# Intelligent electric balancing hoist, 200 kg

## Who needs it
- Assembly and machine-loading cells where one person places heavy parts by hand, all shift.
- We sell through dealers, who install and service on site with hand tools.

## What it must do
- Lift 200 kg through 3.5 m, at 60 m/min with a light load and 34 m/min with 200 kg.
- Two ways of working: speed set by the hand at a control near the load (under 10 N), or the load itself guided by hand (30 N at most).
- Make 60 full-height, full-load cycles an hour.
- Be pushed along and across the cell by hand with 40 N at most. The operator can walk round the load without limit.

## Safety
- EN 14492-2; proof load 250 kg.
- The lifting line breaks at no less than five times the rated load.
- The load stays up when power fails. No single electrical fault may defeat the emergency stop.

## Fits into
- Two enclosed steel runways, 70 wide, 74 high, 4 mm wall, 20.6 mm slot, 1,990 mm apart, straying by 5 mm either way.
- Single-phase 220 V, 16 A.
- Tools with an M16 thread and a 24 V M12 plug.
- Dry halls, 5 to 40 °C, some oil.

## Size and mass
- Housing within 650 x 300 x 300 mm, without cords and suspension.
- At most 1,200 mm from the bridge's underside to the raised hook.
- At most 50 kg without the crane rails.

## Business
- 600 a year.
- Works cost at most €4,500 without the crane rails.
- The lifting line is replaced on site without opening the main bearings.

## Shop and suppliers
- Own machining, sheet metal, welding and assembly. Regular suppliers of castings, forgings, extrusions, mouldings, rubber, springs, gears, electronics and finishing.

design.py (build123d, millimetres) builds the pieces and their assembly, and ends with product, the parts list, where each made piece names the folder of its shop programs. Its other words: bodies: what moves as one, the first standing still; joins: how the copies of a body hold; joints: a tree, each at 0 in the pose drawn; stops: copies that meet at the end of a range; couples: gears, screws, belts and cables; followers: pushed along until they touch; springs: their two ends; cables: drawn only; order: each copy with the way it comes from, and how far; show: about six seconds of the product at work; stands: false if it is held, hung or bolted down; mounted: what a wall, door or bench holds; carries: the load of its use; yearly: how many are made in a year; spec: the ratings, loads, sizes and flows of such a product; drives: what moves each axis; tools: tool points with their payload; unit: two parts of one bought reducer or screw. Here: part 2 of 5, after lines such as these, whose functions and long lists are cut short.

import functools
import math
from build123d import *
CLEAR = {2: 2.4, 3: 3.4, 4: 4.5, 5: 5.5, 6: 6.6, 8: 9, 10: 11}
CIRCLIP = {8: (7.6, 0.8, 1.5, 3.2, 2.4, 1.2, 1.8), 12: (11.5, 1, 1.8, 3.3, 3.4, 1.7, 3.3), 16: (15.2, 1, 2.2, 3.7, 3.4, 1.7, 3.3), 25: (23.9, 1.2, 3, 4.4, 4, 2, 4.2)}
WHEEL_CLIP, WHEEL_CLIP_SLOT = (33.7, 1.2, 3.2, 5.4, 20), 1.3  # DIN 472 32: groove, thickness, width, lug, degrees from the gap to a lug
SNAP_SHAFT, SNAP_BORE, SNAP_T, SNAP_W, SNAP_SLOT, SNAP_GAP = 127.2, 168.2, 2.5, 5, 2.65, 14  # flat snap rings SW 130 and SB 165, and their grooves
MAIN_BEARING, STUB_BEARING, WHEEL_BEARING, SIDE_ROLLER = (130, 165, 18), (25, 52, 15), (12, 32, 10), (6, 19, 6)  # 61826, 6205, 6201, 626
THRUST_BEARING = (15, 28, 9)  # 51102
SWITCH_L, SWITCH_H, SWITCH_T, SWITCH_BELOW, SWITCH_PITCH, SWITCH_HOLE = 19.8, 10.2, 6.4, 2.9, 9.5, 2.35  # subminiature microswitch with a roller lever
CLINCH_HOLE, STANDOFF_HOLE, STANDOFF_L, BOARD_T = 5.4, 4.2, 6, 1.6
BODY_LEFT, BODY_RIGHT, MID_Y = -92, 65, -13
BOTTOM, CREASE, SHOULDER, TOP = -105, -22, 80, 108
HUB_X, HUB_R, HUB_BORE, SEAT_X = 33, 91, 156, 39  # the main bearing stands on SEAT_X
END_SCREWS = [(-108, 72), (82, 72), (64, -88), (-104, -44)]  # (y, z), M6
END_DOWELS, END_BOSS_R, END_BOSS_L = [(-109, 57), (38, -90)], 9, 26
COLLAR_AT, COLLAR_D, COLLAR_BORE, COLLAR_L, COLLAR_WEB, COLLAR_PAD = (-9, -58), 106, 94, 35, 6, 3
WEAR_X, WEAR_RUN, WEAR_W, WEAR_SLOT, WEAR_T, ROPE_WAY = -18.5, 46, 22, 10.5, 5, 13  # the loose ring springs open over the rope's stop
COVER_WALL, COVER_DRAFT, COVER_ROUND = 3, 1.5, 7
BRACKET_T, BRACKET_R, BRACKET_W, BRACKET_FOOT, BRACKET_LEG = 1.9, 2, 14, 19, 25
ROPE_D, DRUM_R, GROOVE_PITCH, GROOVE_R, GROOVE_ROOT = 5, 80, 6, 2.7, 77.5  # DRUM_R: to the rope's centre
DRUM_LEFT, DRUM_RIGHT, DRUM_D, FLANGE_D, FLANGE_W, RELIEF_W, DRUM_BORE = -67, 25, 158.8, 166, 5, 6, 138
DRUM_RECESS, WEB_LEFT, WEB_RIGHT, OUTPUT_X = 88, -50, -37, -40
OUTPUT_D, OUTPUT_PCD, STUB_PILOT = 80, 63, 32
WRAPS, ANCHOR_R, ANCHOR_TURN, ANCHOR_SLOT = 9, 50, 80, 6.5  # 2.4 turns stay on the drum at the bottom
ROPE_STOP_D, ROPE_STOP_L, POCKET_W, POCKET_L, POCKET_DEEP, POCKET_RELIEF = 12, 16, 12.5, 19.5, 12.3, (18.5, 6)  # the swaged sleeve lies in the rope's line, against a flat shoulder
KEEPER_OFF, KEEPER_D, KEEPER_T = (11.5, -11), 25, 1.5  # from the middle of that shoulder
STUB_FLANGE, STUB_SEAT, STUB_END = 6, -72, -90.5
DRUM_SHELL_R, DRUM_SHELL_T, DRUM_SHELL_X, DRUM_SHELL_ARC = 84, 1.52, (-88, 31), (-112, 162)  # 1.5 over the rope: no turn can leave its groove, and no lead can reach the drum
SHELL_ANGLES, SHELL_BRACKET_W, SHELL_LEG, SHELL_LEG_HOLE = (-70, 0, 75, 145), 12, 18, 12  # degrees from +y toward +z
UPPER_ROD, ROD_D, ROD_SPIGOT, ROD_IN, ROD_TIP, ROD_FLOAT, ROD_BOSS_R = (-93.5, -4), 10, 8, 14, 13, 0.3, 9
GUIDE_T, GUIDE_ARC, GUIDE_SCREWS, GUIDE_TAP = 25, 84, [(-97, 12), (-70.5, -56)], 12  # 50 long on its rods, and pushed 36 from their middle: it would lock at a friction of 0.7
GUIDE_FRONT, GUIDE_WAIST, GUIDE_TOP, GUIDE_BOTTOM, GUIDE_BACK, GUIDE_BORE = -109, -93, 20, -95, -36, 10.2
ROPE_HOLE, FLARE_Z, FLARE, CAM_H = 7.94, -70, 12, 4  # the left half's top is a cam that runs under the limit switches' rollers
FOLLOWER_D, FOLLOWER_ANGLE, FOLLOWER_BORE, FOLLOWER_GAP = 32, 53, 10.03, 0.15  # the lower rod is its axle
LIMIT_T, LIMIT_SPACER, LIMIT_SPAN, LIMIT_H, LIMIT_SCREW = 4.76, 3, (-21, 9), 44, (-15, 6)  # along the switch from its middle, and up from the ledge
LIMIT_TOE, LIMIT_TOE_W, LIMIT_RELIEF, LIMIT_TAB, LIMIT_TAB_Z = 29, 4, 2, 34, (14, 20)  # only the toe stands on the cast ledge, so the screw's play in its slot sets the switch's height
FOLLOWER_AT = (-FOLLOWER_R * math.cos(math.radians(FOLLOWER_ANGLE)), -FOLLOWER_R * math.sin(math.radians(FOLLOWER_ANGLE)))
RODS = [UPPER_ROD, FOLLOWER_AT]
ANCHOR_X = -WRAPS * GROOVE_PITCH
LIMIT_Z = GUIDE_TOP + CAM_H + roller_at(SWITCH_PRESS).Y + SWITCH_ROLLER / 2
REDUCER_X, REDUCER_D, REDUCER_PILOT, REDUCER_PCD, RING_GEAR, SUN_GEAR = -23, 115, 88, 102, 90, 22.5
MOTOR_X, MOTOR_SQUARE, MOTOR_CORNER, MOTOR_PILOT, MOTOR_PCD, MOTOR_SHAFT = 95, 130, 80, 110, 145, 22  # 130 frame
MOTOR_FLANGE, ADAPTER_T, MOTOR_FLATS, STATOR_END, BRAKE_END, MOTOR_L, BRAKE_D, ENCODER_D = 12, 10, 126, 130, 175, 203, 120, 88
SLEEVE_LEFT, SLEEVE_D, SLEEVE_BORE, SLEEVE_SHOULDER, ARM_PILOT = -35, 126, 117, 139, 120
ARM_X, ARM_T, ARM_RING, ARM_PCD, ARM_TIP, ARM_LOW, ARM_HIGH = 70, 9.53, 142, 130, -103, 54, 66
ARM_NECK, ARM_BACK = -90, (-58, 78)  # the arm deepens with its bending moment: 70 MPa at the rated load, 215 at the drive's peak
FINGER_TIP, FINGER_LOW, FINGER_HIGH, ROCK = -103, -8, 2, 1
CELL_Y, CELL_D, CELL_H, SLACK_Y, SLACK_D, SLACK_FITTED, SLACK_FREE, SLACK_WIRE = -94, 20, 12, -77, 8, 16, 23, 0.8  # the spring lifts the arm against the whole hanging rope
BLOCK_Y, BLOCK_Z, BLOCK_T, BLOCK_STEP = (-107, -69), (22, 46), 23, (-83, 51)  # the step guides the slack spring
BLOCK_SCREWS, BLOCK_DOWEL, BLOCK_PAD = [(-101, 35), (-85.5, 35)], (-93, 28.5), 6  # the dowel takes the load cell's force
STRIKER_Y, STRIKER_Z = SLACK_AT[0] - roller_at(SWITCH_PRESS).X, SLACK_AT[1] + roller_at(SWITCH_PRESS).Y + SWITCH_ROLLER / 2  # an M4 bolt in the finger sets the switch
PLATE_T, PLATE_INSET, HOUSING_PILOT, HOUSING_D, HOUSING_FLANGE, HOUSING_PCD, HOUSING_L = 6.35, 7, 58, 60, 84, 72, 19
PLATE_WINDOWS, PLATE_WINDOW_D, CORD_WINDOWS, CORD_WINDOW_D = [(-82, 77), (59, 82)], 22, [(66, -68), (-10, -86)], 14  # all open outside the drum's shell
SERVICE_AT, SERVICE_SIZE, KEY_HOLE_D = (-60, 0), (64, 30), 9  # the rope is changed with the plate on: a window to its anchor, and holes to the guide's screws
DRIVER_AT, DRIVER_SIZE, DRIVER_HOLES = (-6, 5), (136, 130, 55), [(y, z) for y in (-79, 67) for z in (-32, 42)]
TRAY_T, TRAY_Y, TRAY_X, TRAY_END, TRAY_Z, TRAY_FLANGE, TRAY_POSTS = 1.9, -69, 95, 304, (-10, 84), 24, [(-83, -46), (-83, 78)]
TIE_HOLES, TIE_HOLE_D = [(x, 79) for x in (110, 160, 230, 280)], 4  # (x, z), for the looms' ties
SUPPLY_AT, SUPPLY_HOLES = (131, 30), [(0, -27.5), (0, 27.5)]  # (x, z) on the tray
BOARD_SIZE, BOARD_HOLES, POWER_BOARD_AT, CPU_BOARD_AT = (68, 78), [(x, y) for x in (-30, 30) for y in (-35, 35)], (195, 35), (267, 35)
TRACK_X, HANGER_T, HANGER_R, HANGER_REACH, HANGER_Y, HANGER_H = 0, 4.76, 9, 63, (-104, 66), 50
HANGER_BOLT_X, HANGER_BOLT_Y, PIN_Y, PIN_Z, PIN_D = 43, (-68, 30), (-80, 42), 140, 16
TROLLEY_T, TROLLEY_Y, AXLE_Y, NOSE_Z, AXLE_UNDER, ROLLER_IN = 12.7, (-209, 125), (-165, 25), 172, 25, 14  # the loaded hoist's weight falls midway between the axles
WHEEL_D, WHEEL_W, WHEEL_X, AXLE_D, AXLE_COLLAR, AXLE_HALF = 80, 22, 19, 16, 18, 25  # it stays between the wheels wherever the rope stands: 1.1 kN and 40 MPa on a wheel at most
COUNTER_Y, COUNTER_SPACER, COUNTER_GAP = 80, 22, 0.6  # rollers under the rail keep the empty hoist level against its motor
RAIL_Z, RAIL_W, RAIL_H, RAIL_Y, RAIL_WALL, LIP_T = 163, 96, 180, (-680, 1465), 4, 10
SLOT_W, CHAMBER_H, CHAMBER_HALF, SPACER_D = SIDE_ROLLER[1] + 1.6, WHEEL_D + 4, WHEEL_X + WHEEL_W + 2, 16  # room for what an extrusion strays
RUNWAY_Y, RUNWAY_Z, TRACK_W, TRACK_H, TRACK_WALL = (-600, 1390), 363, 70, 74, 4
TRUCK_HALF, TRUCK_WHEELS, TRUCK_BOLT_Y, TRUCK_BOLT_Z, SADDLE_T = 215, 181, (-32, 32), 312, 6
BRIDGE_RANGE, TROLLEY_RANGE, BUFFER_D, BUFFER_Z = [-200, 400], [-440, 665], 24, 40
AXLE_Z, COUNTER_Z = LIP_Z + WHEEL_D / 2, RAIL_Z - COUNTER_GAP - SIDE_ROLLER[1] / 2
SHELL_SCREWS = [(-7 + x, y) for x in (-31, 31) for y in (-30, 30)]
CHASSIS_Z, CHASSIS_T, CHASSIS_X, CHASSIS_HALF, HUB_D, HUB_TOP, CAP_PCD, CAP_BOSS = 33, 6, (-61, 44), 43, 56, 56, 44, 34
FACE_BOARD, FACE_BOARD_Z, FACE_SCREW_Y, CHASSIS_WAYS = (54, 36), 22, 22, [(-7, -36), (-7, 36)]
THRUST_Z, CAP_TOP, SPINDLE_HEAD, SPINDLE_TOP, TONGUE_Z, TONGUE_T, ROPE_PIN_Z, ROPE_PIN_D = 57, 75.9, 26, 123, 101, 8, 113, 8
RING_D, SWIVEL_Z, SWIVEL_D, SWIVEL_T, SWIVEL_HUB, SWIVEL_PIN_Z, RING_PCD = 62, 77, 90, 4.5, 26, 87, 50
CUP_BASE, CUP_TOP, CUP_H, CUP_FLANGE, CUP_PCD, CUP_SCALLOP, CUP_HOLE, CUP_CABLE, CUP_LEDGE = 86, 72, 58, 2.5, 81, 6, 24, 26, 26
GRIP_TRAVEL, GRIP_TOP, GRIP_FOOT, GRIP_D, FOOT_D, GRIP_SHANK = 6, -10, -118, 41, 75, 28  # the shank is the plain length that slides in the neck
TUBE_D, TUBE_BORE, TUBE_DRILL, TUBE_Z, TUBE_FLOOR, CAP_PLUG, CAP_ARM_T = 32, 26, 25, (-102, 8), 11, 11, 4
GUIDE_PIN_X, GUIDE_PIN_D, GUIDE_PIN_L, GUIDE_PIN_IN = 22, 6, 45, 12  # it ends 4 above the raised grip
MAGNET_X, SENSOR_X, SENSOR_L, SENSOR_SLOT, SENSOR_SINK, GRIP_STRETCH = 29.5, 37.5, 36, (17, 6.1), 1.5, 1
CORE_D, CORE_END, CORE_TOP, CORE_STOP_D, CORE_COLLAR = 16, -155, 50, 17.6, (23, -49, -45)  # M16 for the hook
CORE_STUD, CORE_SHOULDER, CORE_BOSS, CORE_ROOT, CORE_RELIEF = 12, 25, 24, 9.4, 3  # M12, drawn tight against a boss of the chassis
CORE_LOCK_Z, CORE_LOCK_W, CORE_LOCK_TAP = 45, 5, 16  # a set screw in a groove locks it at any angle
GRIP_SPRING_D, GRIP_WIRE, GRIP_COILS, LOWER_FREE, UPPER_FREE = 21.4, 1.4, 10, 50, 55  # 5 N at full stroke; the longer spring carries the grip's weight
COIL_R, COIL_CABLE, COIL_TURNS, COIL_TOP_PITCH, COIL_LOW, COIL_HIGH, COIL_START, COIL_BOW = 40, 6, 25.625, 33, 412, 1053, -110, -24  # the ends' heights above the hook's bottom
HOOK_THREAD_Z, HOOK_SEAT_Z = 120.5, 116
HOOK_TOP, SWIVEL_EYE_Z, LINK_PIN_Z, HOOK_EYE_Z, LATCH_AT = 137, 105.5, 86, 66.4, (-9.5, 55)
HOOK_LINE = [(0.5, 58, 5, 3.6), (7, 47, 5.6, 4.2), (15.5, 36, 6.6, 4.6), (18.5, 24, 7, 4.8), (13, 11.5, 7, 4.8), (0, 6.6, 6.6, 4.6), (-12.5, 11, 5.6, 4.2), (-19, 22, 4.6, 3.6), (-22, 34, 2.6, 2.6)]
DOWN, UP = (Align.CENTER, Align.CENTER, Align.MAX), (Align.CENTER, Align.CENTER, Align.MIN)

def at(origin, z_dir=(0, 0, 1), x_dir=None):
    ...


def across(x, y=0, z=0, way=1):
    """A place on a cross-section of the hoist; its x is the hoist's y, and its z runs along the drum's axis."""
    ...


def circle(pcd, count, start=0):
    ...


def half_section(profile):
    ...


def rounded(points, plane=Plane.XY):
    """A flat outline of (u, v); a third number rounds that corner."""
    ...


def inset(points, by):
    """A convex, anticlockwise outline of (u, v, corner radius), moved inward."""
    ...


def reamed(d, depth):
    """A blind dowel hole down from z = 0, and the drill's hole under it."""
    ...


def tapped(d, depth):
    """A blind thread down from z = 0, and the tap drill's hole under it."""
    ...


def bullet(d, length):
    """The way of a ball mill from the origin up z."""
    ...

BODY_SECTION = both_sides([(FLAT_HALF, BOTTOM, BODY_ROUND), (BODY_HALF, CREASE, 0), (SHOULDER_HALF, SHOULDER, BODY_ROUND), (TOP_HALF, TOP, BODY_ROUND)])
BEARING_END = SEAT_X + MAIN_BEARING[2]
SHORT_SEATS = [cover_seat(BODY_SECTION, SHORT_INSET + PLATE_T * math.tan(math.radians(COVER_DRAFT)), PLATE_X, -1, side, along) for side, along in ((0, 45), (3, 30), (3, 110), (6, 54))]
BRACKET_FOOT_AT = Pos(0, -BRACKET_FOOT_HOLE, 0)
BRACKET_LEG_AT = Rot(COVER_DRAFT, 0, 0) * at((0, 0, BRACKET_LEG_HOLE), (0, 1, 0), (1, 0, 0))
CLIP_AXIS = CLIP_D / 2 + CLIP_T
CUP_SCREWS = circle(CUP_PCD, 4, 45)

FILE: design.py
def coil_line(turn):
    """A point of the coiled cable, which hangs more open at the top; its origin is the middle of its lower end."""
    part, length = turn / COIL_TURNS, COIL_HIGH - COIL_LOW
    extra = (COIL_TOP_PITCH * COIL_TURNS - length) / 2
    drift, r = part ** 6, COIL_R + (COLLAR_D / 2 + CLIP_AXIS - COIL_R) * math.sin(math.pi / 2 * part ** 25) ** 2
    a = math.radians(COIL_START - 360 * turn)
    bow = COIL_BOW * part * (1 - drift)
    return Vector(COLLAR_AT[0] * drift + bow + r * math.cos(a), (COLLAR_AT[1] + DRUM_R) * drift + r * math.sin(a), (length - extra) * part + extra * part ** 3)


def coil_way(turn):
    return (coil_line(turn + 0.001) - coil_line(turn - 0.001)).normalized()


def make_coiled_cable():
    with BuildPart() as coil:
        path = Edge.make_spline([coil_line(k / 8) for k in range(round(8 * COIL_TURNS) + 1)], [coil_way(0), coil_way(COIL_TURNS)], scale=False)
        with BuildSketch(Plane(path @ 0, z_dir=path % 0)):
            Circle(COIL_CABLE / 2)
        sweep(path=path, is_frenet=True)
    return coil.part


# ================================================================ swivel hook, one bought unit; its origin is the hook's bottom
def make_swivel_body():
    with BuildPart() as body:
        revolve(half_section([(CORE_D, HOOK_TOP), (33, HOOK_TOP, 1.5), (33, 113.5, 1), (10.1, 113.5), (10.1, HOOK_SEAT_Z), (24.2, HOOK_SEAT_Z), (24.2, HOOK_THREAD_Z), (CORE_D, HOOK_THREAD_Z)]), Axis.Z)
    return body.part


def make_swivel_eye():
    with BuildPart() as eye:
        revolve(half_section([(0, HOOK_THREAD_Z - 0.1), (24, HOOK_THREAD_Z - 0.1), (24, HOOK_SEAT_Z), (10, HOOK_SEAT_Z), (10, 113), (30, 113, 0.6), (27, 110.5), (0, 110.5)]), Axis.Z)
        with Locations(Pos(0, 0, SWIVEL_EYE_Z) * Rot(90, 0, 0)):
            Torus(9, 4)
        with BuildSketch(Plane.XZ):
            with Locations((0, 112.5)):
                Trapezoid(27, 9, 84, rotation=180, align=(Align.CENTER, Align.MIN))
            with Locations((0, SWIVEL_EYE_Z)):
                Circle(8, mode=Mode.SUBTRACT)
        extrude(amount=3.6, both=True)
        with Locations((0, 0, HOOK_SEAT_Z)):
            Cylinder(20, 3, align=DOWN, mode=Mode.SUBTRACT)
            Cylinder(5, 3, align=DOWN)
    return eye.part


def make_link_half():
    """Its origin is on the link's pin."""
    r, rise = 10.5, SWIVEL_EYE_Z - 1.5 - 10.5 - LINK_PIN_Z
    with BuildPart() as half:
        with BuildSketch(Plane.XY.offset(rise)):
            with Locations((0, r)):
                Circle(3.5)
        revolve(axis=Axis((0, 0, rise), (1, 0, 0)), revolution_arc=180)
        for y in (-r + 2.4, r + 2.4):
            with BuildSketch(Plane.XZ.offset(-y)):
                Circle(6)
                Trapezoid(10, rise + 1.5, 76, align=(Align.CENTER, Align.MIN))
                Circle(2.5, mode=Mode.SUBTRACT)
            extrude(amount=2.3, both=True)
    return half.part


def make_link_pin():
    with BuildPart() as pin:
        revolve(half_section([(0, -16), (5, -16, 0.5), (5, -5.6), (9, -5.6), (9, 5.6), (5, 5.6), (5, 16, 0.5), (0, 16)]), Axis.Z)
    return pin.part


def make_hook():
    line = Edge.make_spline([Vector(x, 0, z) for x, z, *_ in HOOK_LINE])
    with BuildPart() as hook:
        for x, z, depth, thick in HOOK_LINE:
            with BuildSketch(Plane((x, 0, z), (0, 1, 0), line.tangent_at(line.param_at_point((x, 0, z))))):
                Ellipse(thick, depth + 0.01)
        loft()
        with Locations(Pos(0, 0, HOOK_EYE_Z) * Rot(90, 0, 0)):
            Torus(8.6, 3.5)
        with BuildSketch(Plane.XZ):  # the latch's lug
            SlotCenterPoint(((LATCH_AT[0] + 1) / 2, LATCH_AT[1] + 0.5), LATCH_AT, 7)
            with Locations(LATCH_AT):
                Circle(1.25, mode=Mode.SUBTRACT)
        extrude(amount=2.8, both=True)
    return hook.part


def make_latch():
    """A pressed channel on its rivet, which is its origin."""
    tip = (-8.6, -21.5)
    with BuildPart() as latch:
        extrude(rounded([(3, 2.6, 2), (-5.4, 3.4, 1), (tip[0] - 1, tip[1]), (tip[0] + 1.5, tip[1]), (3, -6, 3)], Plane.XZ), 4.8, both=True)
        extrude(rounded([(6, 6), (-4.3, 6), (tip[0] - 0.3, tip[1] - 1), (6, tip[1] - 1)], Plane.XZ), 4, both=True, mode=Mode.SUBTRACT)
        Cylinder(1.2, 11, rotation=(90, 0, 0))
    return latch.part


# ================================================================ drive, drum and guide
CLIP_X = SEAT_X - SNAP_SLOT
# its origin is on the face that the reaction arm bears on
SLEEVE_OUTSIDE = [(REDUCER_PILOT, SLEEVE_LEFT - ARM_X), (SLEEVE_D, SLEEVE_LEFT - ARM_X, 1), (SLEEVE_D, CLIP_X - 9 - ARM_X), (MAIN_BEARING[0], CLIP_X - 5 - ARM_X), (MAIN_BEARING[0], BEARING_END - ARM_X),
                  (SLEEVE_SHOULDER, BEARING_END - ARM_X), (SLEEVE_SHOULDER, 0, 0.5), (ARM_PILOT - 0.05, 0), (ARM_PILOT - 0.05, 3, 0.4), (SLEEVE_BORE, 3)]
SLEEVE_INSIDE = [(ARM_PILOT - 0.05, 3), (SLEEVE_BORE, 3, 0.4), (SLEEVE_BORE, REDUCER_X - ARM_X), (REDUCER_PILOT, REDUCER_X - ARM_X, 0.5), (REDUCER_PILOT, SLEEVE_LEFT - ARM_X)]
REDUCER_SCREWS, ARM_SCREWS, DRUM_SCREWS, DRUM_DOWEL = circle(REDUCER_PCD, 6, 30), circle(ARM_PCD, 6), circle(OUTPUT_PCD, 8), circle(OUTPUT_PCD, 1, 22.5)
ARM_DOWEL, REDUCER_SINK = circle(ARM_PCD, 1, 90), 6.5


def make_drive_sleeve():
    left = SLEEVE_LEFT - ARM_X
    with BuildPart() as sleeve:
        revolve(half_section(SLEEVE_OUTSIDE[:-1] + SLEEVE_INSIDE[1:-1]), Axis.Z)  # k6 for the 61826 bearing, H7 for the reducer's pilot
        with BuildSketch(Plane.XY.offset(CLIP_X - ARM_X)):
            Circle(SLEEVE_SHOULDER / 2)
            Circle(SNAP_SHAFT / 2, mode=Mode.SUBTRACT)
        extrude(amount=SNAP_SLOT, mode=Mode.SUBTRACT)
        with Locations(*[at((*p, left), (0, 0, -1)) for p in REDUCER_SCREWS]):
            CounterBoreHole(CLEAR[6] / 2, 5.5, REDUCER_SINK, REDUCER_X - SLEEVE_LEFT)
        with Locations(*ARM_SCREWS):
            add(tapped(5, 8), mode=Mode.SUBTRACT)
        with Locations(*ARM_DOWEL):
            add(reamed(4, 9), mode=Mode.SUBTRACT)
    return sleeve.part


STRIKER_HOLE = at((STRIKER_Y, FINGER_LOW, ARM_T / 2), (0, -1, 0))


def arm_outline():
    with BuildSketch() as arm:
        Circle(ARM_RING / 2)
        add(rounded([(ARM_TIP, ARM_HIGH, 2), (ARM_TIP, ARM_LOW, 2), (-66, ARM_LOW, 8), (-60, 20), (0, 20), (0, ARM_RING / 2 - 1), (*ARM_BACK, 10), (ARM_NECK, ARM_HIGH, 10)]))
        add(rounded([(FINGER_TIP, FINGER_HIGH, 2), (FINGER_TIP, FINGER_LOW, 2), (-60, FINGER_LOW), (-60, FINGER_HIGH)]))
    return arm.sketch


def make_reaction_arm():
    with BuildPart() as arm:
        extrude(arm_outline(), ARM_T)
        Hole(ARM_PILOT / 2)
        with Locations(*ARM_SCREWS):
            Hole(CLEAR[5] / 2)
        with Locations(*ARM_DOWEL):
            Hole(2.01)
        with Locations(STRIKER_HOLE):
            Hole(2, FINGER_HIGH - FINGER_LOW + 1)
    return arm.part


GROOVES = (DRUM_LEFT + FLANGE_W, DRUM_RIGHT - FLANGE_W)
DRUM_INSIDE_RIGHT = [(FLANGE_D, DRUM_RIGHT), (DRUM_BORE, DRUM_RIGHT, 1), (DRUM_BORE, WEB_RIGHT, 3), (OUTPUT_D, WEB_RIGHT, 0.5), (OUTPUT_D, OUTPUT_X), (STUB_PILOT, OUTPUT_X), (STUB_PILOT, WEB_LEFT)]
DRUM_INSIDE_LEFT = [(FLANGE_D, DRUM_LEFT), (DRUM_RECESS, DRUM_LEFT, 1), (DRUM_RECESS, WEB_LEFT, 2), (STUB_PILOT, WEB_LEFT, 0.5), (STUB_PILOT, OUTPUT_X)]
ANCHOR_FLOOR, RELIEF_D = ANCHOR_X + ANCHOR_SLOT / 2, 2 * GROOVE_ROOT - 0.4
SHOULDER_AT = Pos(DRUM_R - ANCHOR_R, 0) * Rot(0, 0, -ANCHOR_TURN) * Pos(ANCHOR_R, 0)  # where the rope's stop bears; the rope leaves along its y
KEEPER_AT, ROPE_STOP_X = tuple((SHOULDER_AT * Pos(*KEEPER_OFF)).position)[:2], DRUM_LEFT + POCKET_DEEP - ROPE_STOP_D / 2


def anchor_way():
    """The rope's way from the groove to its swaged stop, in the drum's left face."""
    with BuildSketch() as way:
        SlotArc(Edge.make_circle(ANCHOR_R, Plane((DRUM_R - ANCHOR_R, 0, 0)), -ANCHOR_TURN, 0), ANCHOR_SLOT)
        SlotCenterPoint((DRUM_R, 20), (DRUM_R, 0), ANCHOR_SLOT)
    return way.sketch


def stop_pocket():
    """The seat of the rope's stop, with a relief across it that leaves its shoulder flat."""
    with BuildSketch() as pocket:
        with Locations(SHOULDER_AT * Pos(0, -POCKET_L / 2)):
            RectangleRounded(POCKET_W, POCKET_L, 3.5)
        with Locations(SHOULDER_AT * Pos(0, -POCKET_RELIEF[1] / 2)):
            SlotOverall(*POCKET_RELIEF)
    return pocket.sketch


@functools.cache
def make_drum():
    root = RELIEF_D
    outside = [(FLANGE_D, DRUM_LEFT, 0.5), (FLANGE_D, GROOVES[0]), (root, GROOVES[0]), (root, GROOVES[0] + RELIEF_W), (DRUM_D, GROOVES[0] + RELIEF_W),
               (DRUM_D, GROOVES[1] - RELIEF_W), (root, GROOVES[1] - RELIEF_W), (root, GROOVES[1]), (FLANGE_D, GROOVES[1]), (FLANGE_D, DRUM_RIGHT, 0.5)]
    with BuildPart() as turn:  # one turn of the right-hand rope groove
        with BuildSketch(Plane.XZ):
            with Locations((GROOVE_ROOT + GROOVE_R, 0)):
                Circle(GROOVE_R)
        sweep(path=Edge.make_helix(GROOVE_PITCH, GROOVE_PITCH, GROOVE_ROOT + GROOVE_R), is_frenet=True)
    with BuildPart() as barrel:
        revolve(half_section([(DRUM_BORE + 4, GROOVES[0] + RELIEF_W), *outside[4:6], (DRUM_BORE + 4, GROOVES[1] - RELIEF_W)]), Axis.Z)
        for k in range(-1, 13):
            with Locations(Pos(0, 0, ANCHOR_X + (k - 0.25) * GROOVE_PITCH) * Rot(0, 0, 270)):
                add(turn.part, mode=Mode.SUBTRACT)
    with BuildPart() as drum:
        revolve(half_section(outside[:3] + outside[7:] + DRUM_INSIDE_RIGHT[1:-1] + DRUM_INSIDE_LEFT[-2:0:-1]), Axis.Z)
        add(barrel.part)
        extrude(Pos(0, 0, DRUM_LEFT) * anchor_way(), ANCHOR_FLOOR - DRUM_LEFT, dir=(0, 0, 1), mode=Mode.SUBTRACT)
        extrude(Pos(0, 0, DRUM_LEFT) * stop_pocket(), POCKET_DEEP, dir=(0, 0, 1), mode=Mode.SUBTRACT)
        for d, places in ((CLEAR[6], DRUM_SCREWS), (6.02, DRUM_DOWEL)):
            with Locations(*places):
                Hole(d / 2)
        with Locations(at((*KEEPER_AT, DRUM_LEFT), (0, 0, -1))):
            add(tapped(5, 10), mode=Mode.SUBTRACT)
    return drum.part


STUB_CLIP = STUB_SEAT - STUB_BEARING[2]
# its origin is on the face that bears on the drum's web
STUB_SHAFT = [(0, STUB_END - WEB_LEFT), (STUB_BEARING[0], STUB_END - WEB_LEFT, 0.6), (STUB_BEARING[0], STUB_SEAT - WEB_LEFT), (32, STUB_SEAT - WEB_LEFT), (32, -STUB_FLANGE, 2), (OUTPUT_D, -STUB_FLANGE, 0.5), (OUTPUT_D, 0)]
STUB_SPIGOT = [(0, 6), (STUB_PILOT - 0.03, 6, 0.6), (STUB_PILOT - 0.03, 0), (OUTPUT_D, 0)]


def clip_groove(d, z, width):
    """The ring of metal that a circlip's groove takes away, from z up."""
    return Solid.revolve(half_section([(CIRCLIP[d][0], z), (d + 1, z), (d + 1, z + width), (CIRCLIP[d][0], z + width)]), 360, Axis.Z)


def make_stub_axle():
    with BuildPart() as stub:
        revolve(half_section(STUB_SHAFT + STUB_SPIGOT[-2::-1]), Axis.Z)  # k6 for the 6205 bearing
        add(clip_groove(25, STUB_CLIP - WEB_LEFT - 1.3, 1.3), mode=Mode.SUBTRACT)
        with Locations(*DRUM_SCREWS):
            Hole(CLEAR[6] / 2)
    return stub.part


HOUSING_OUTSIDE = [(STUB_BEARING[1], HOUSING_L + 3), (HOUSING_D, HOUSING_L + 3, 0.5), (HOUSING_D, 6, 1), (HOUSING_FLANGE, 6, 0.5), (HOUSING_FLANGE, 0)]
HOUSING_SPIGOT = [(46, -5), (HOUSING_PILOT - 0.04, -5, 0.5), (HOUSING_PILOT - 0.04, 0), (HOUSING_FLANGE, 0)]
HOUSING_INSIDE = [(HOUSING_D, HOUSING_L + 3), (STUB_BEARING[1], HOUSING_L + 3, 1), (STUB_BEARING[1], 4.5), (46, 4.5), (46, -5)]
HOUSING_SCREWS = circle(HOUSING_PCD, 4, 45)


def make_bearing_housing():
    with BuildPart() as housing:
        revolve(half_section(HOUSING_OUTSIDE[1:] + HOUSING_SPIGOT[-2::-1] + HOUSING_INSIDE[-2:0:-1]), Axis.Z)  # H7 for the 6205 bearing, which floats in it
        with Locations(*HOUSING_SCREWS):
            Hole(CLEAR[5] / 2)
    return housing.part


PLATE_OUTLINE = [(y, z, r + 4 if r else 40) for y, z, r in inset(BODY_SECTION, PLATE_INSET)]
SHELL_SEAT_R = math.sqrt(DRUM_SHELL_R ** 2 - (SHELL_BRACKET_W / 2) ** 2)
SHELL_SEATS = [across(BODY_LEFT) * Rot(0, 0, angle - 90) * Pos(0, SHELL_SEAT_R) for angle in SHELL_ANGLES]
SHELL_LEG_AT = at((0, 0, SHELL_LEG_HOLE), (0, 1, 0), (1, 0, 0))
PLATE_FEET = [((seat * BRACKET_FOOT_AT).position.Y, (seat * BRACKET_FOOT_AT).position.Z) for seat in SHORT_SEATS + SHELL_SEATS]
PLATE_HOLES = [(PLATE_WINDOW_D, PLATE_WINDOWS), (CORD_WINDOW_D, CORD_WINDOWS), (KEY_HOLE_D, GUIDE_SCREWS), (CLEAR[6], END_SCREWS)]


def plate_outline():
    with BuildSketch() as plate:
        add(rounded(PLATE_OUTLINE))
        with Locations(SERVICE_AT):
            SlotOverall(*SERVICE_SIZE, rotation=90, mode=Mode.SUBTRACT)
    return plate.sketch


def make_end_plate():
    """Its top face, z = 0, lies on the centre body."""
    with BuildPart() as plate:
        extrude(plate_outline(), -PLATE_T)
        for d, places in (*PLATE_HOLES, (HOUSING_PILOT, [(0, 0)]), (6.02, END_DOWELS), (ROD_SPIGOT + 0.02, RODS), (5, HOUSING_SCREWS), (4, DRIVER_HOLES + PLATE_FEET)):
            with Locations(*places):
                Hole(d / 2)
    return plate.part


def make_drum_shell():
    """Its axis is z, and one of its edges lies on +x."""
    low, high = DRUM_SHELL_X
    with BuildPart() as shell:
        with BuildSketch(Plane.XZ):
            with Locations((DRUM_SHELL_R, low)):
                Rectangle(DRUM_SHELL_T, high - low, align=(Align.MIN, Align.MIN))
        revolve(axis=Axis.Z, revolution_arc=DRUM_SHELL_ARC[1] - DRUM_SHELL_ARC[0])
        with Locations(*[Rot(0, 0, angle - DRUM_SHELL_ARC[0]) * across(DRUM_SHELL_R, 0, BODY_LEFT + SHELL_LEG_HOLE) for angle in SHELL_ANGLES]):
            Cylinder(CLEAR[4] / 2, 6, mode=Mode.SUBTRACT)
    return shell.part


def make_shell_bracket():
    with BuildPart() as bracket:
        extrude(bent_angle(BRACKET_FOOT, SHELL_LEG, BRACKET_T, BRACKET_R), SHELL_BRACKET_W / 2, both=True)
        for place, d in ((BRACKET_FOOT_AT, CLEAR[4]), (SHELL_LEG_AT, CLINCH_HOLE)):
            with Locations(place):
                Cylinder(d / 2, 2 * BRACKET_T + 1, mode=Mode.SUBTRACT)
    return bracket.part


# its origin is the shoulder that stands on the casting; the long tip finds the end plate first
ROD_L, ROD_FIT, SPIGOT_FIT = HUB_X - BODY_LEFT - ROD_FLOAT, ROD_D - 0.03, ROD_SPIGOT - 0.03
ROD_FOOT = [(0, ROD_IN), (SPIGOT_FIT, ROD_IN, 0.6), (SPIGOT_FIT, 0), (ROD_FIT, 0, 0.3)]
ROD_HEAD = [(0, -ROD_L - ROD_TIP), (SPIGOT_FIT - 3, -ROD_L - ROD_TIP), (SPIGOT_FIT, -ROD_L - ROD_TIP + 5), (SPIGOT_FIT, -ROD_L), (ROD_FIT, -ROD_L, 0.6)]


def make_guide_rod():
    with BuildPart() as rod:
        revolve(half_section(ROD_FOOT + ROD_HEAD[::-1]), Axis.Z)
    return rod.part


FOLLOWER_ROOM = (FOLLOWER_D + 1.5, ROPE_D / 2 + 0.1)


def guide_outline(top):
    with BuildSketch() as guide:
        add(rounded([(GUIDE_FRONT, top), (GUIDE_FRONT, -16, 6), (GUIDE_WAIST, -32, 6), (GUIDE_WAIST, GUIDE_BOTTOM, 2), (GUIDE_BACK, GUIDE_BOTTOM, 3), (GUIDE_BACK, top)]))
        Circle(GUIDE_ARC, mode=Mode.SUBTRACT)
    return guide.sketch


def guide_half(way):
    """The parting face is z = 0, and the half lies toward way."""
    top, r, mouth = GUIDE_TOP + CAM_H * (way < 0), ROPE_HOLE / 2, ROPE_HOLE / 2 + (FLARE_Z - GUIDE_BOTTOM) * math.tan(math.radians(FLARE))
    with BuildPart() as half:
        extrude(guide_outline(top), way * GUIDE_T)
        with Locations(*RODS):
            Hole(GUIDE_BORE / 2)
        with Locations(FOLLOWER_AT):
            Cylinder(FOLLOWER_ROOM[0] / 2, 2 * FOLLOWER_ROOM[1], mode=Mode.SUBTRACT)
        with Locations(Pos(-DRUM_R, 0) * Rot(90, 0, 0)):  # the rope's way, which opens toward its mouth
            add(bullet(ROPE_HOLE, -GUIDE_BOTTOM + 1), mode=Mode.SUBTRACT)
            with Locations((0, 0, -FLARE_Z)):
                Cone(r, mouth, FLARE_Z - GUIDE_BOTTOM, align=UP, mode=Mode.SUBTRACT)
        if way > 0:
            with Locations(*[at((*place, 0), (0, 0, -1)) for place in GUIDE_SCREWS]):
                add(tapped(4, GUIDE_TAP), mode=Mode.SUBTRACT)
        else:
            with Locations(*GUIDE_SCREWS):
                Hole(CLEAR[4] / 2)
            for z, inward in ((0, -1), (-GUIDE_T, 1)):  # the cam's ramps
                extrude(rounded([(GUIDE_TOP, z), (top, z), (top, z + inward * CAM_H)], Plane.YZ), GUIDE_FRONT - 1, dir=(1, 0, 0), mode=Mode.SUBTRACT)
    return half.part


def make_right_guide():
    return guide_half(1)


def make_left_guide():
    return guide_half(-1)


def make_follower():
    with BuildPart() as follower:
        with BuildSketch(Plane.XZ):
            SlotOverall(FOLLOWER_D, ROPE_D)
            Rectangle(FOLLOWER_BORE, ROPE_D, mode=Mode.SUBTRACT)
            split(bisect_by=Plane.YZ)
        revolve(axis=Axis.Z)
    return follower.part


SWITCH_SCREWS = [(side * SWITCH_PITCH / 2, 0) for side in (-1, 1)]
LIMIT_HOLES = [(x, LIMIT_Z) for x, _ in SWITCH_SCREWS]
LIMIT_OUTLINE = [(LIMIT_SPAN[0], LIMIT_RELIEF, 1), (LIMIT_TOE - LIMIT_TOE_W - LIMIT_RELIEF, LIMIT_RELIEF, 1), (LIMIT_TOE - LIMIT_TOE_W, 0, 1), (LIMIT_TOE, 0, 1), (LIMIT_TOE, LIMIT_TAB_Z[0], 0.5),
                 (LIMIT_TAB, LIMIT_TAB_Z[0], 0.5), (LIMIT_TAB, LIMIT_TAB_Z[1], 0.5), (LIMIT_SPAN[1], LIMIT_TAB_Z[1], 3), (LIMIT_SPAN[1], LIMIT_H, 3), (LIMIT_SPAN[0], LIMIT_H, 3)]


def make_limit_bracket():
    """Its toe stands on the ledge, and the switch's roller lies between toe and screw. It is held by the tab while it is set; turned over, it serves the other switch."""
    with BuildPart() as bracket:
        extrude(rounded(LIMIT_OUTLINE), LIMIT_T / 2, both=True)
        for d, places in ((2, LIMIT_HOLES), (4, [LIMIT_SCREW])):
            with Locations(*places):
                Hole(d / 2)
    return bracket.part


CELL_X, CELL_FLOOR, SLACK_FLOOR = ARM_X - BODY_RIGHT + 6.5, ARM_LOW - CELL_H, ARM_LOW - SLACK_FITTED
SLACK_X = ARM_X - BODY_RIGHT + ARM_T / 2
BLOCK_OUTLINE = [(BLOCK_Y[0], BLOCK_Z[0], 2), (BLOCK_Y[1] - 4, BLOCK_Z[0], 2), (BLOCK_Y[1], BLOCK_Z[0] + 8, 2), (BLOCK_Y[1], BLOCK_STEP[1], 1), (BLOCK_Y[0], BLOCK_STEP[1])]


def make_cell_block():
    with BuildPart() as block:
        extrude(rounded(BLOCK_OUTLINE), BLOCK_T)
        with Locations((BLOCK_STEP[0], BLOCK_Z[1])):
            Box(30, 10, BLOCK_T, align=(Align.MAX, Align.MIN, Align.MIN), mode=Mode.SUBTRACT)
        for d, places in ((CLEAR[6], BLOCK_SCREWS), (6.02, [BLOCK_DOWEL])):
            with Locations(*places):
                Hole(d / 2)
        for y, x, d, floor in ((CELL_Y, CELL_X, CELL_D + 0.1, CELL_FLOOR), (SLACK_Y, SLACK_X, SLACK_D + 0.5, SLACK_FLOOR)):
            with Locations(at((y, floor, x), (0, 1, 0))):
                Cylinder(d / 2, BLOCK_T, align=UP, mode=Mode.SUBTRACT)
    return block.part


def make_slack_spring():
    return coil_spring(SLACK_D, SLACK_WIRE, SLACK_FITTED)


def coil_spring(outer, wire, length):
    with BuildPart() as spring:
        Cylinder(outer / 2, length, align=UP)
        Hole(outer / 2 - wire)
    return spring.part


def make_wear_ring():
    with BuildPart() as ring:
        with BuildSketch():
            SlotCenterToCenter(WEAR_RUN, WEAR_W)
            SlotCenterToCenter(WEAR_RUN, WEAR_SLOT, mode=Mode.SUBTRACT)
        extrude(amount=WEAR_T)
        chamfer([e for f in ring.faces().filter_by(Axis.Z) for e in f.inner_wires()[0].edges()], 1)
    return ring.part


def bent_angle(foot, leg, t, r, lean=0.0):
    """The section of a bent angle in the YZ plane: its heel is the origin, its foot runs toward -y and its leg up."""
    c, s = math.cos(math.radians(lean)), math.sin(math.radians(lean))
    heel = t * (1 + s) / c
    return rounded([(-foot, 0), (0, 0, r + t), (-leg * s, leg * c), (-leg * s - t * c, leg * c - t * s), (-heel, t, r), (-foot, t)], Plane.YZ)


def make_cover_bracket():
    with BuildPart() as bracket:
        extrude(bent_angle(BRACKET_FOOT, BRACKET_LEG, BRACKET_T, BRACKET_R, COVER_DRAFT), BRACKET_W / 2, both=True)
        for place, d in ((BRACKET_FOOT_AT, CLEAR[4]), (BRACKET_LEG_AT, CLINCH_HOLE)):
            with Locations(place):
                Cylinder(d / 2, 2 * BRACKET_T + 1, mode=Mode.SUBTRACT)
    return bracket.part

TRAY_STANDOFFS = [(x + dx, z + dz) for x, z in (POWER_BOARD_AT, CPU_BOARD_AT) for dx, dz in BOARD_HOLES]
TRAY_LEG = [(-TRAY_FLANGE, TRAY_Z[0]), (-TRAY_FLANGE + 3, TRAY_POSTS[0][1] - 7, 5), (-7, TRAY_POSTS[0][1] - 7, 5), (-7, TRAY_Z[0])]
TRAY_SUPPLY_HOLES = [(SUPPLY_AT[0] + dx, SUPPLY_AT[1] + dz) for dx, dz in SUPPLY_HOLES]


def make_tray():
    """Its origin is the heel of the bend at z = 0; its axes are the hoist's."""
    with BuildPart() as tray:
        with BuildSketch(Plane.XY.offset(TRAY_Z[0])):
            add(rounded([(0, -TRAY_FLANGE), (TRAY_T, -TRAY_FLANGE), (TRAY_T, -TRAY_T, BRACKET_R), (TRAY_END - TRAY_X, -TRAY_T), (TRAY_END - TRAY_X, 0), (0, 0, BRACKET_R + TRAY_T)]))
        extrude(amount=TRAY_Z[1] - TRAY_Z[0])
        extrude(rounded(TRAY_LEG, Plane.YZ), TRAY_T)
        for d, places in ((STANDOFF_HOLE, TRAY_STANDOFFS), (CLEAR[3], TRAY_SUPPLY_HOLES), (TIE_HOLE_D, TIE_HOLES)):
            with Locations(*[at((x - TRAY_X, 0, z), (0, 1, 0)) for x, z in places]):
                Hole(d / 2)
        with Locations(*[across(0, y - TRAY_Y, z) for y, z in TRAY_POSTS]):
            Hole(CLEAR[5] / 2, 5)
    return tray.part


def board(size, holes):
    with BuildPart() as pcb:
        with BuildSketch():
            RectangleRounded(*size, 2)
            with Locations(*holes):
                Circle(1.6, mode=Mode.SUBTRACT)
        extrude(amount=BOARD_T)
    return pcb.part


FACE_HOLES = [(side * FACE_SCREW_Y, CHASSIS_Z + CHASSIS_T / 2 - FACE_BOARD_Z) for side in (-1, 1)]


def make_power_board():
    return board(BOARD_SIZE, BOARD_HOLES)


def make_processor_board():
    return board(BOARD_SIZE, BOARD_HOLES)


def make_handle_board():
    return board(FACE_BOARD, FACE_HOLES)


# ================================================================ hanger, trolley and bridge
HANGER_MID = sum(HANGER_Y) / 2
HANGER_GAP = TROLLEY_T / 2 + 0.2


def make_hanger_angle():
    """Its heel is the origin; its foot runs toward -y, and x is along the bridge."""
    with BuildPart() as angle:
        extrude(bent_angle(HANGER_REACH - HANGER_GAP, HANGER_H, HANGER_T, HANGER_R), (HANGER_Y[1] - HANGER_Y[0]) / 2, both=True)
        with Locations(*[(y - HANGER_MID, HANGER_GAP - HANGER_BOLT_X) for y in HANGER_BOLT_Y]):
            Hole(CLEAR[8] / 2)
        with Locations(*[at((y - HANGER_MID, 0, PIN_Z - TOP), (0, 1, 0)) for y in PIN_Y]):
            Hole(PIN_D / 2 + 0.15)
    return angle.part


ROLLER_Y = (TROLLEY_Y[0] + ROLLER_IN, TROLLEY_Y[1] - ROLLER_IN)
TROLLEY_OUTLINE = [(PIN_Y[0] - 20, PIN_Z - 21, 14), (PIN_Y[1] + 20, PIN_Z - 21, 14), (COUNTER_Y + 16, PIN_Z, 10), (COUNTER_Y + 16, NOSE_Z, 3), (TROLLEY_Y[1], NOSE_Z, 2), (TROLLEY_Y[1], AXLE_Z + AXLE_UNDER, 4),
                   (TROLLEY_Y[0], AXLE_Z + AXLE_UNDER, 4), (TROLLEY_Y[0], NOSE_Z, 2), (PIN_Y[0] - 70, NOSE_Z, 10)]
TROLLEY_WINDOW = (sum(AXLE_Y) / 2, AXLE_Z - 8, 130, 30)


def make_trolley_plate():
    """Its x and y are the hoist's y and z"""
    with BuildPart() as plate:
        with BuildSketch():
            add(rounded(TROLLEY_OUTLINE))
            with Locations(TROLLEY_WINDOW[:2]):
                SlotOverall(*TROLLEY_WINDOW[2:], mode=Mode.SUBTRACT)
        extrude(amount=TROLLEY_T / 2, both=True)
        for d, places in ((PIN_D + 0.3, [(y, PIN_Z) for y in PIN_Y]), (AXLE_D, [(y, AXLE_Z) for y in AXLE_Y]), (CLEAR[6], [(COUNTER_Y, COUNTER_Z)])):
            with Locations(*places):
                Hole(d / 2)
        with Locations(*[at((y, NOSE_Z, 0), (0, -1, 0)) for y in ROLLER_Y]):
            add(tapped(6, 11), mode=Mode.SUBTRACT)
    return plate.part


AXLE_CLIP = AXLE_HALF + WHEEL_BEARING[2]
AXLE_TIP, AXLE_SEAT, AXLE_LEAD = AXLE_CLIP + 3.5, AXLE_D + 0.04, AXLE_D - 0.1  # it is pressed in up to its collar
AXLE_END = [(0, AXLE_TIP), (WHEEL_BEARING[0], AXLE_TIP, 0.6), (WHEEL_BEARING[0], AXLE_HALF), (AXLE_LEAD, AXLE_HALF, 0.4), (AXLE_LEAD, TROLLEY_T / 2 + 1), (AXLE_SEAT, TROLLEY_T / 2), (AXLE_SEAT, -TROLLEY_T / 2), (AXLE_COLLAR, -TROLLEY_T / 2)]
AXLE_BACK = [(0, -AXLE_TIP), (WHEEL_BEARING[0], -AXLE_TIP, 0.6), (WHEEL_BEARING[0], -AXLE_HALF), (AXLE_COLLAR, -AXLE_HALF, 0.4)]


def make_axle():
    with BuildPart() as axle:
        revolve(half_section(AXLE_END + AXLE_BACK[::-1]), Axis.Z)
        add([clip_groove(12, AXLE_CLIP, 1.1), clip_groove(12, -AXLE_CLIP - 1.1, 1.1)], mode=Mode.SUBTRACT)
    return axle.part


WHEEL_OUTSIDE = [(WHEEL_BEARING[1], 0), (WHEEL_D, 0, 1.5), (WHEEL_D, -WHEEL_W, 1.5), (27, -WHEEL_W)]
WHEEL_SEAT, WHEEL_CLIP_Z = WHEEL_BEARING[1] - 0.08, AXLE_CLIP - WHEEL_X - WHEEL_W  # tight on the 6201 bearing, which a circlip shuts in
WHEEL_INSIDE = [(WHEEL_D, 0), (WHEEL_SEAT, 0, 0.5), (WHEEL_SEAT, WHEEL_CLIP_Z - WHEEL_BEARING[2]), (27, WHEEL_CLIP_Z - WHEEL_BEARING[2]), (27, -WHEEL_W)]


def make_wheel():
    with BuildPart() as wheel:
        revolve(half_section(WHEEL_OUTSIDE[1:] + WHEEL_INSIDE[-2:0:-1]), Axis.Z)
        with Locations((0, 0, WHEEL_CLIP_Z)):
            Cylinder(WHEEL_CLIP[0] / 2, WHEEL_CLIP_SLOT, align=UP, mode=Mode.SUBTRACT)
    return wheel.part


PIN_GRIP = 2 * (HANGER_GAP + HANGER_T) + 0.2
PIN_PROFILE = [(0, PIN_GRIP + 5), (PIN_D, PIN_GRIP + 5, 1), (PIN_D, 0), (22, 0), (22, -4, 0.8), (0, -4)]


def make_hanger_pin():
    with BuildPart() as pin:
        revolve(half_section(PIN_PROFILE), Axis.Z)
        add(clip_groove(16, PIN_GRIP, 1.1), mode=Mode.SUBTRACT)
    return pin.part


_RAIL_HALF = [(SLOT_W / 2, LIP_T, 0.5), (SLOT_W / 2, 0, 1), (SLOT_W / 2 + 10, 0), (SLOT_W / 2 + 11, 1.5), (SLOT_W / 2 + 14, 1.5), (SLOT_W / 2 + 15, 0), (RAIL_W / 2, 0, 10), (RAIL_W / 2, RAIL_H, 6), (7, RAIL_H, 0.5), (7, RAIL_H - 6, 0.5), (12, RAIL_H - 6, 0.5), (12, RAIL_H - 15, 0.5)]
_CHAMBER = [(CHAMBER_HALF, LIP_T + CHAMBER_H, 2), (CHAMBER_HALF, LIP_T, 1)]
RAIL_OUTLINE = _RAIL_HALF + [(-p[0], *p[1:]) for p in (_RAIL_HALF[::-1] + _CHAMBER[::-1])] + _CHAMBER
_VOID = [(RAIL_W / 2 - RAIL_WALL, LIP_T + CHAMBER_H + RAIL_WALL, 3), (RAIL_W / 2 - RAIL_WALL, RAIL_H - 7, 3), (16, RAIL_H - 7, 2), (16, RAIL_H - 19, 3)]
RAIL_VOID = _VOID + [(-x, z, r) for x, z, r in _VOID[::-1]]
TROLLEY_STOP_Y = [TROLLEY_Y[k] + TROLLEY_RANGE[k] + (k - 0.5) * BUFFER_D for k in (0, 1)]
RAIL_HOLES = [(y, LIP_T + BUFFER_Z, CLEAR[10]) for y in TROLLEY_STOP_Y] + [(y + dy, TRUCK_BOLT_Z - RAIL_Z, SPACER_D + 0.5) for y in RUNWAY_Y for dy in TRUCK_BOLT_Y]  # the spacers lie in both walls


def make_bridge_rail():
    with BuildPart() as rail:
        with BuildSketch(Plane.XZ.offset(-RAIL_Y[1])):
            add(rounded(RAIL_OUTLINE))
            add(rounded(RAIL_VOID), mode=Mode.SUBTRACT)
        extrude(amount=RAIL_Y[1] - RAIL_Y[0])
        for y, z, d in RAIL_HOLES:
            with Locations(across(0, y, z)):
                Cylinder(d / 2, RAIL_W + 2, mode=Mode.SUBTRACT)
    return rail.part


# ================================================================ handle: load path and grip
TUBE_SHOULDER, CAP_UNDER = TUBE_Z[0] + TUBE_FLOOR, TUBE_Z[1] - CAP_PLUG
SPRING_SEATS = (TUBE_SHOULDER + 1, CAP_UNDER - 1)  # the bushes' flanges
CORE_STOPS = (SPRING_SEATS[0] + GRIP_TRAVEL, SPRING_SEATS[1] - GRIP_TRAVEL)  # the journals are h9, for the bushes
CORE_GROOVES = [(CORE_SHOULDER, CORE_SHOULDER + CORE_RELIEF), (CORE_LOCK_Z - CORE_LOCK_W / 2, CORE_LOCK_Z + CORE_LOCK_W / 2)]
CORE_THREADS = [(CORE_D, CORE_END, CORE_END + 34), (CORE_STUD, CORE_SHOULDER + CORE_RELIEF, CORE_TOP)]
CORE_LOWER = [(0, CORE_END), (CORE_D, CORE_END, 1.5), (CORE_D, CORE_STOPS[0]), (CORE_STOP_D, CORE_STOPS[0]), (CORE_STOP_D, CORE_COLLAR[1]), (CORE_COLLAR[0], CORE_COLLAR[1]), (CORE_COLLAR[0], CORE_COLLAR[2])]
CORE_UPPER = [(0, CORE_TOP), (CORE_STUD, CORE_TOP, 1), (CORE_STUD, CORE_SHOULDER), (CORE_D, CORE_SHOULDER, 0.3), (CORE_D, CORE_STOPS[1]), (CORE_STOP_D, CORE_STOPS[1]), (CORE_STOP_D, CORE_COLLAR[2]),
              (CORE_COLLAR[0], CORE_COLLAR[2]), (CORE_COLLAR[0], CORE_COLLAR[1])]
CORE_LOCK = at((0, CORE_ROOT / 2, CORE_LOCK_Z), (0, 1, 0))  # where the set screw bears


def make_core():
    with BuildPart() as core:
        revolve(half_section(CORE_LOWER + CORE_UPPER[-3::-1]), Axis.Z)
        for low, high in CORE_GROOVES:
            revolve(half_section([(CORE_ROOT, low), (CORE_STUD + 1, low), (CORE_STUD + 1, high), (CORE_ROOT, high)]), Axis.Z, mode=Mode.SUBTRACT)
    return core.part


TUBE_OUTSIDE = [(TUBE_BORE, TUBE_Z[1]), (TUBE_D, TUBE_Z[1], 0.3), (TUBE_D, TUBE_Z[0], 1), (18, TUBE_Z[0])]
TUBE_INSIDE = [(TUBE_D, TUBE_Z[1]), (TUBE_BORE, TUBE_Z[1], 0.5), (TUBE_BORE, CAP_UNDER - 1), (TUBE_DRILL, CAP_UNDER - 2), (TUBE_DRILL, TUBE_SHOULDER), (18, TUBE_SHOULDER), (18, TUBE_Z[0])]
CAP_SCREWS = [at((0, side * TUBE_D / 2, TUBE_Z[1] - CAP_PLUG / 2), (0, side, 0)) for side in (-1, 1)]


def make_grip_sleeve():
    with BuildPart() as sleeve:
        revolve(half_section(TUBE_OUTSIDE[1:] + TUBE_INSIDE[-2:0:-1]), Axis.Z)
        with Locations(*CAP_SCREWS):
            Hole(CLEAR[3] / 2, 5)
    return sleeve.part


def cap_outline():
    with BuildSketch() as cap:
        Circle(TUBE_D / 2)
        add(rounded([(0, -7), (SENSOR_X - 4, -7, 3), (SENSOR_X - 4, 7, 3), (0, 7)]))
        fillet(cap.vertices().sort_by_distance((TUBE_D / 2, 0, 0))[:2], 9)
    return cap.sketch


def make_grip_cap():
    """Its origin is on the sleeve's top."""
    with BuildPart() as cap:
        extrude(cap_outline(), CAP_ARM_T)
        Cylinder(TUBE_BORE / 2 - 0.03, CAP_PLUG, align=DOWN)
        Hole(TUBE_INSIDE[-1][0] / 2)
        with Locations((GUIDE_PIN_X, 0)):
            Hole(GUIDE_PIN_D / 2 + 0.1)
        with Locations((MAGNET_X, 0)):
            Hole(2.05)
        with Locations(*[Pos(0, 0, -TUBE_Z[1]) * place for place in CAP_SCREWS]):
            Hole(1.5, TUBE_D / 2 - 6)
    return cap.part


CHASSIS_OUTLINE = [(CHASSIS_X[0], -28, 2), (CHASSIS_X[0] + 17, -CHASSIS_HALF, 14), (CHASSIS_X[1], -CHASSIS_HALF, 26), (CHASSIS_X[1], CHASSIS_HALF, 26), (CHASSIS_X[0] + 17, CHASSIS_HALF, 14), (CHASSIS_X[0], 28, 2)]
CAP_BOLTS, CAP_SPIGOT = circle(CAP_PCD, 4, 45), 2
FACE_SCREWS = [at((CHASSIS_X[0], y, CHASSIS_Z + CHASSIS_T / 2), (-1, 0, 0)) for y in (-FACE_SCREW_Y, FACE_SCREW_Y)]
FACE_WAY = (-50, 0, 30, 10)


def make_chassis():
    with BuildPart() as chassis:
        with BuildSketch(Plane.XY.offset(CHASSIS_Z)):
            add(rounded(CHASSIS_OUTLINE))
            for d, places in ((CLEAR[4], SHELL_SCREWS), (9, CHASSIS_WAYS), (CLEAR[3], [(SENSOR_X, 0)])):
                with Locations(*places):
                    Circle(d / 2, mode=Mode.SUBTRACT)
            with Locations(FACE_WAY[:2]):
                SlotOverall(*FACE_WAY[2:], rotation=90, mode=Mode.SUBTRACT)
        extrude(amount=CHASSIS_T)
        with Locations((0, 0, CHASSIS_Z)):
            Cylinder(HUB_D / 2, HUB_TOP - CHASSIS_Z, align=UP)
            Cylinder(CORE_BOSS / 2, CHASSIS_Z - CORE_SHOULDER, align=DOWN)
        with Locations((0, 0, HUB_TOP)):
            CounterBoreHole(CORE_STUD / 2, CAP_BOSS / 2, HUB_TOP - CORE_TOP)
            with Locations(*CAP_BOLTS):
                add(tapped(4, 12), mode=Mode.SUBTRACT)
        with Locations(at((GUIDE_PIN_X, 0, CHASSIS_Z), (0, 0, -1))):
            add(reamed(GUIDE_PIN_D, GUIDE_PIN_IN), mode=Mode.SUBTRACT)
        with BuildSketch(Plane.XY.offset(CHASSIS_Z)):  # keeps the grip sensor from turning
            with Locations((SENSOR_X, 0)):
                SlotOverall(*SENSOR_SLOT, rotation=90)
        extrude(amount=SENSOR_SINK, mode=Mode.SUBTRACT)
        with Locations(at((0, HUB_D / 2, CORE_LOCK_Z), (0, 1, 0))):
            CounterBoreHole(2, CLEAR[4] / 2, HUB_D / 2 - CORE_LOCK_TAP, HUB_D / 2)
        with Locations(*FACE_SCREWS):
            add(tapped(3, 8), mode=Mode.SUBTRACT)
    return chassis.part


THRUST_TOP, CAP_SINK, PEG_D, PEG_L = THRUST_Z + THRUST_BEARING[2], 4.5, 3, 3
PEG_AT = (CAP_PCD / 2, 0, THRUST_TOP)  # the slip ring's peg
CAP_OUTSIDE = [(17, CAP_TOP), (CAP_BOSS, CAP_TOP, 0.6), (CAP_BOSS, THRUST_TOP), (HUB_D, THRUST_TOP, 0.4), (HUB_D, HUB_TOP)]
CAP_UNDERSIDE = [(THRUST_BEARING[1] + 0.2, HUB_TOP - CAP_SPIGOT), (CAP_BOSS - 0.04, HUB_TOP - CAP_SPIGOT, 0.4), (CAP_BOSS - 0.04, HUB_TOP), (HUB_D, HUB_TOP)]
CAP_INSIDE = [(CAP_BOSS, HUB_TOP - CAP_SPIGOT), (THRUST_BEARING[1] + 0.2, HUB_TOP - CAP_SPIGOT, 0.5), (THRUST_BEARING[1] + 0.2, THRUST_TOP), (17, THRUST_TOP), (17, CAP_TOP)]


def make_swivel_cap():
    with BuildPart() as cap:
        revolve(half_section(CAP_OUTSIDE + CAP_UNDERSIDE[-2:0:-1] + CAP_INSIDE[1:-1]), Axis.Z)
        with Locations(*[(*p, THRUST_TOP) for p in CAP_BOLTS]):
            CounterBoreHole(CLEAR[4] / 2, 4, CAP_SINK)
        with Locations(PEG_AT):
            Hole(PEG_D / 2 + 0.1, PEG_L + 0.5)
    return cap.part


SPINDLE_D = THRUST_BEARING[0] - 0.03
SPINDLE_PROFILE = [(0, SPINDLE_TOP), (SPINDLE_D, SPINDLE_TOP, 1), (SPINDLE_D, THRUST_Z), (SPINDLE_HEAD, THRUST_Z), (SPINDLE_HEAD, THRUST_Z - 5.5, 0.5), (0, THRUST_Z - 5.5)]


def make_spindle():
    with BuildPart() as spindle:
        revolve(half_section(SPINDLE_PROFILE), Axis.Z)
        with Locations(*[(0, side * (TONGUE_T / 2 + 5), TONGUE_Z) for side in (-1, 1)]):
            Box(20, 10, 30, align=UP, mode=Mode.SUBTRACT)
        for z, d in ((ROPE_PIN_Z, ROPE_PIN_D + 0.1), (SWIVEL_PIN_Z, 4)):
            with Locations(at((0, 0, z), (0, 1, 0))):
                Hole(d / 2)
    return spindle.part


CUP_Z, RING_SCREWS, RING_WAY = SWIVEL_Z + SWIVEL_T, circle(RING_PCD, 2, 90), (CUP_CABLE, 0)
SWIVEL_OUTSIDE = [(THRUST_BEARING[0], SWIVEL_PIN_Z + 5), (SWIVEL_HUB, SWIVEL_PIN_Z + 5, 0.5), (SWIVEL_HUB, CUP_Z), (SWIVEL_D, CUP_Z), (SWIVEL_D, SWIVEL_Z, 0.5), (THRUST_BEARING[0], SWIVEL_Z)]


def make_swivel_plate():
    with BuildPart() as plate:
        revolve(half_section(SWIVEL_OUTSIDE), Axis.Z)
        for d, places in ((3, CUP_SCREWS), (CLEAR[3], RING_SCREWS), (8, [RING_WAY])):
            with Locations(*places):
                Hole(d / 2)
        with Locations(at((0, 0, SWIVEL_PIN_Z), (0, 1, 0))):
            Hole(2)
    return plate.part


GRIP_SPRING_L = CORE_COLLAR[1] - SPRING_SEATS[0]


def make_lower_grip_spring():
    return coil_spring(GRIP_SPRING_D, GRIP_WIRE, GRIP_SPRING_L)


def make_upper_grip_spring():
    return coil_spring(GRIP_SPRING_D, GRIP_WIRE, GRIP_SPRING_L)


# ================================================================ bought units of the hoist
def turned(profile):
    with BuildPart() as part:
        revolve(half_section(profile), Axis.Z)
    return part.part


MOTOR_SCREWS = circle(MOTOR_PCD, 4, 45)
REDUCER_L, MOTOR_KEY, KEY_HIGH = MOTOR_X - REDUCER_X, 6, 2.5


def motor_flange():
    with BuildSketch() as flange:
        Rectangle(MOTOR_SQUARE, MOTOR_SQUARE)
        Circle(MOTOR_CORNER, mode=Mode.INTERSECT)
    return flange.sketch


def make_reducer_case():
    """Its origin is on the front face."""
    with BuildPart() as case:
        revolve(half_section([(OUTPUT_D + 0.1, -6), (REDUCER_PILOT - 0.03, -6, 0.5), (REDUCER_PILOT - 0.03, 0), (REDUCER_D, 0, 0.5), (REDUCER_D, REDUCER_L), (MOTOR_PILOT, REDUCER_L), (MOTOR_PILOT, REDUCER_L - 6),
                              (76, REDUCER_L - 6), (76, 92), (40.1, 92), (40.1, 78), (RING_GEAR + 0.4, 78), (RING_GEAR + 0.4, 20), (OUTPUT_D + 0.1, 20)]), Axis.Z)
        with BuildSketch(Plane.XY.offset(REDUCER_L)):
            add(motor_flange())
            Circle(MOTOR_PILOT / 2, mode=Mode.SUBTRACT)
            with Locations(*MOTOR_SCREWS):
                Circle(4, mode=Mode.SUBTRACT)
        extrude(amount=-ADAPTER_T)
        with Locations(*[at((*p, 0), (0, 0, -1)) for p in REDUCER_SCREWS]):
            Hole(3, 14)
    return case.part


def planet_carrier(profile, planets_from, planets_l):
    with BuildPart() as part:
        revolve(half_section(profile), Axis.Z)
        with Locations(*[(*p, planets_from) for p in circle((RING_GEAR + SUN_GEAR) / 2, 3)]):
            Cylinder((RING_GEAR - SUN_GEAR) / 4, planets_l, align=UP)
    return part.part


def make_reducer_output():
    face = OUTPUT_X - REDUCER_X
    with BuildPart() as output:
        add(planet_carrier([(0, face), (OUTPUT_D - 0.03, face, 0.5), (OUTPUT_D - 0.03, 20.1), (88, 20.1), (88, 28), (0, 28)], 28, 23))
        with Locations(*[at((*p, face), (0, 0, -1)) for p in DRUM_SCREWS + DRUM_DOWEL]):
            Hole(3, 16)
    return output.part


def make_reducer_carrier():
    return planet_carrier([(0, 28.1), (SUN_GEAR - 0.3, 28.1), (SUN_GEAR - 0.3, 52), (RING_GEAR + 0.3, 52), (RING_GEAR + 0.3, 60), (0, 60)], 60, 17.9)


def make_reducer_input():
    with BuildPart() as pinion:
        revolve(half_section([(0, 60.1), (SUN_GEAR - 0.3, 60.1), (SUN_GEAR - 0.3, 78.2), (40, 78.2), (40, 92.1), (48, 92.1), (48, 110), (MOTOR_SHAFT, 110), (MOTOR_SHAFT, 82), (0, 82)]), Axis.Z)
        with Locations((MOTOR_SHAFT / 2, 0, 110)):
            Box(2 * KEY_HIGH + 0.6, MOTOR_KEY, 28, align=DOWN, mode=Mode.SUBTRACT)
    return pinion.part
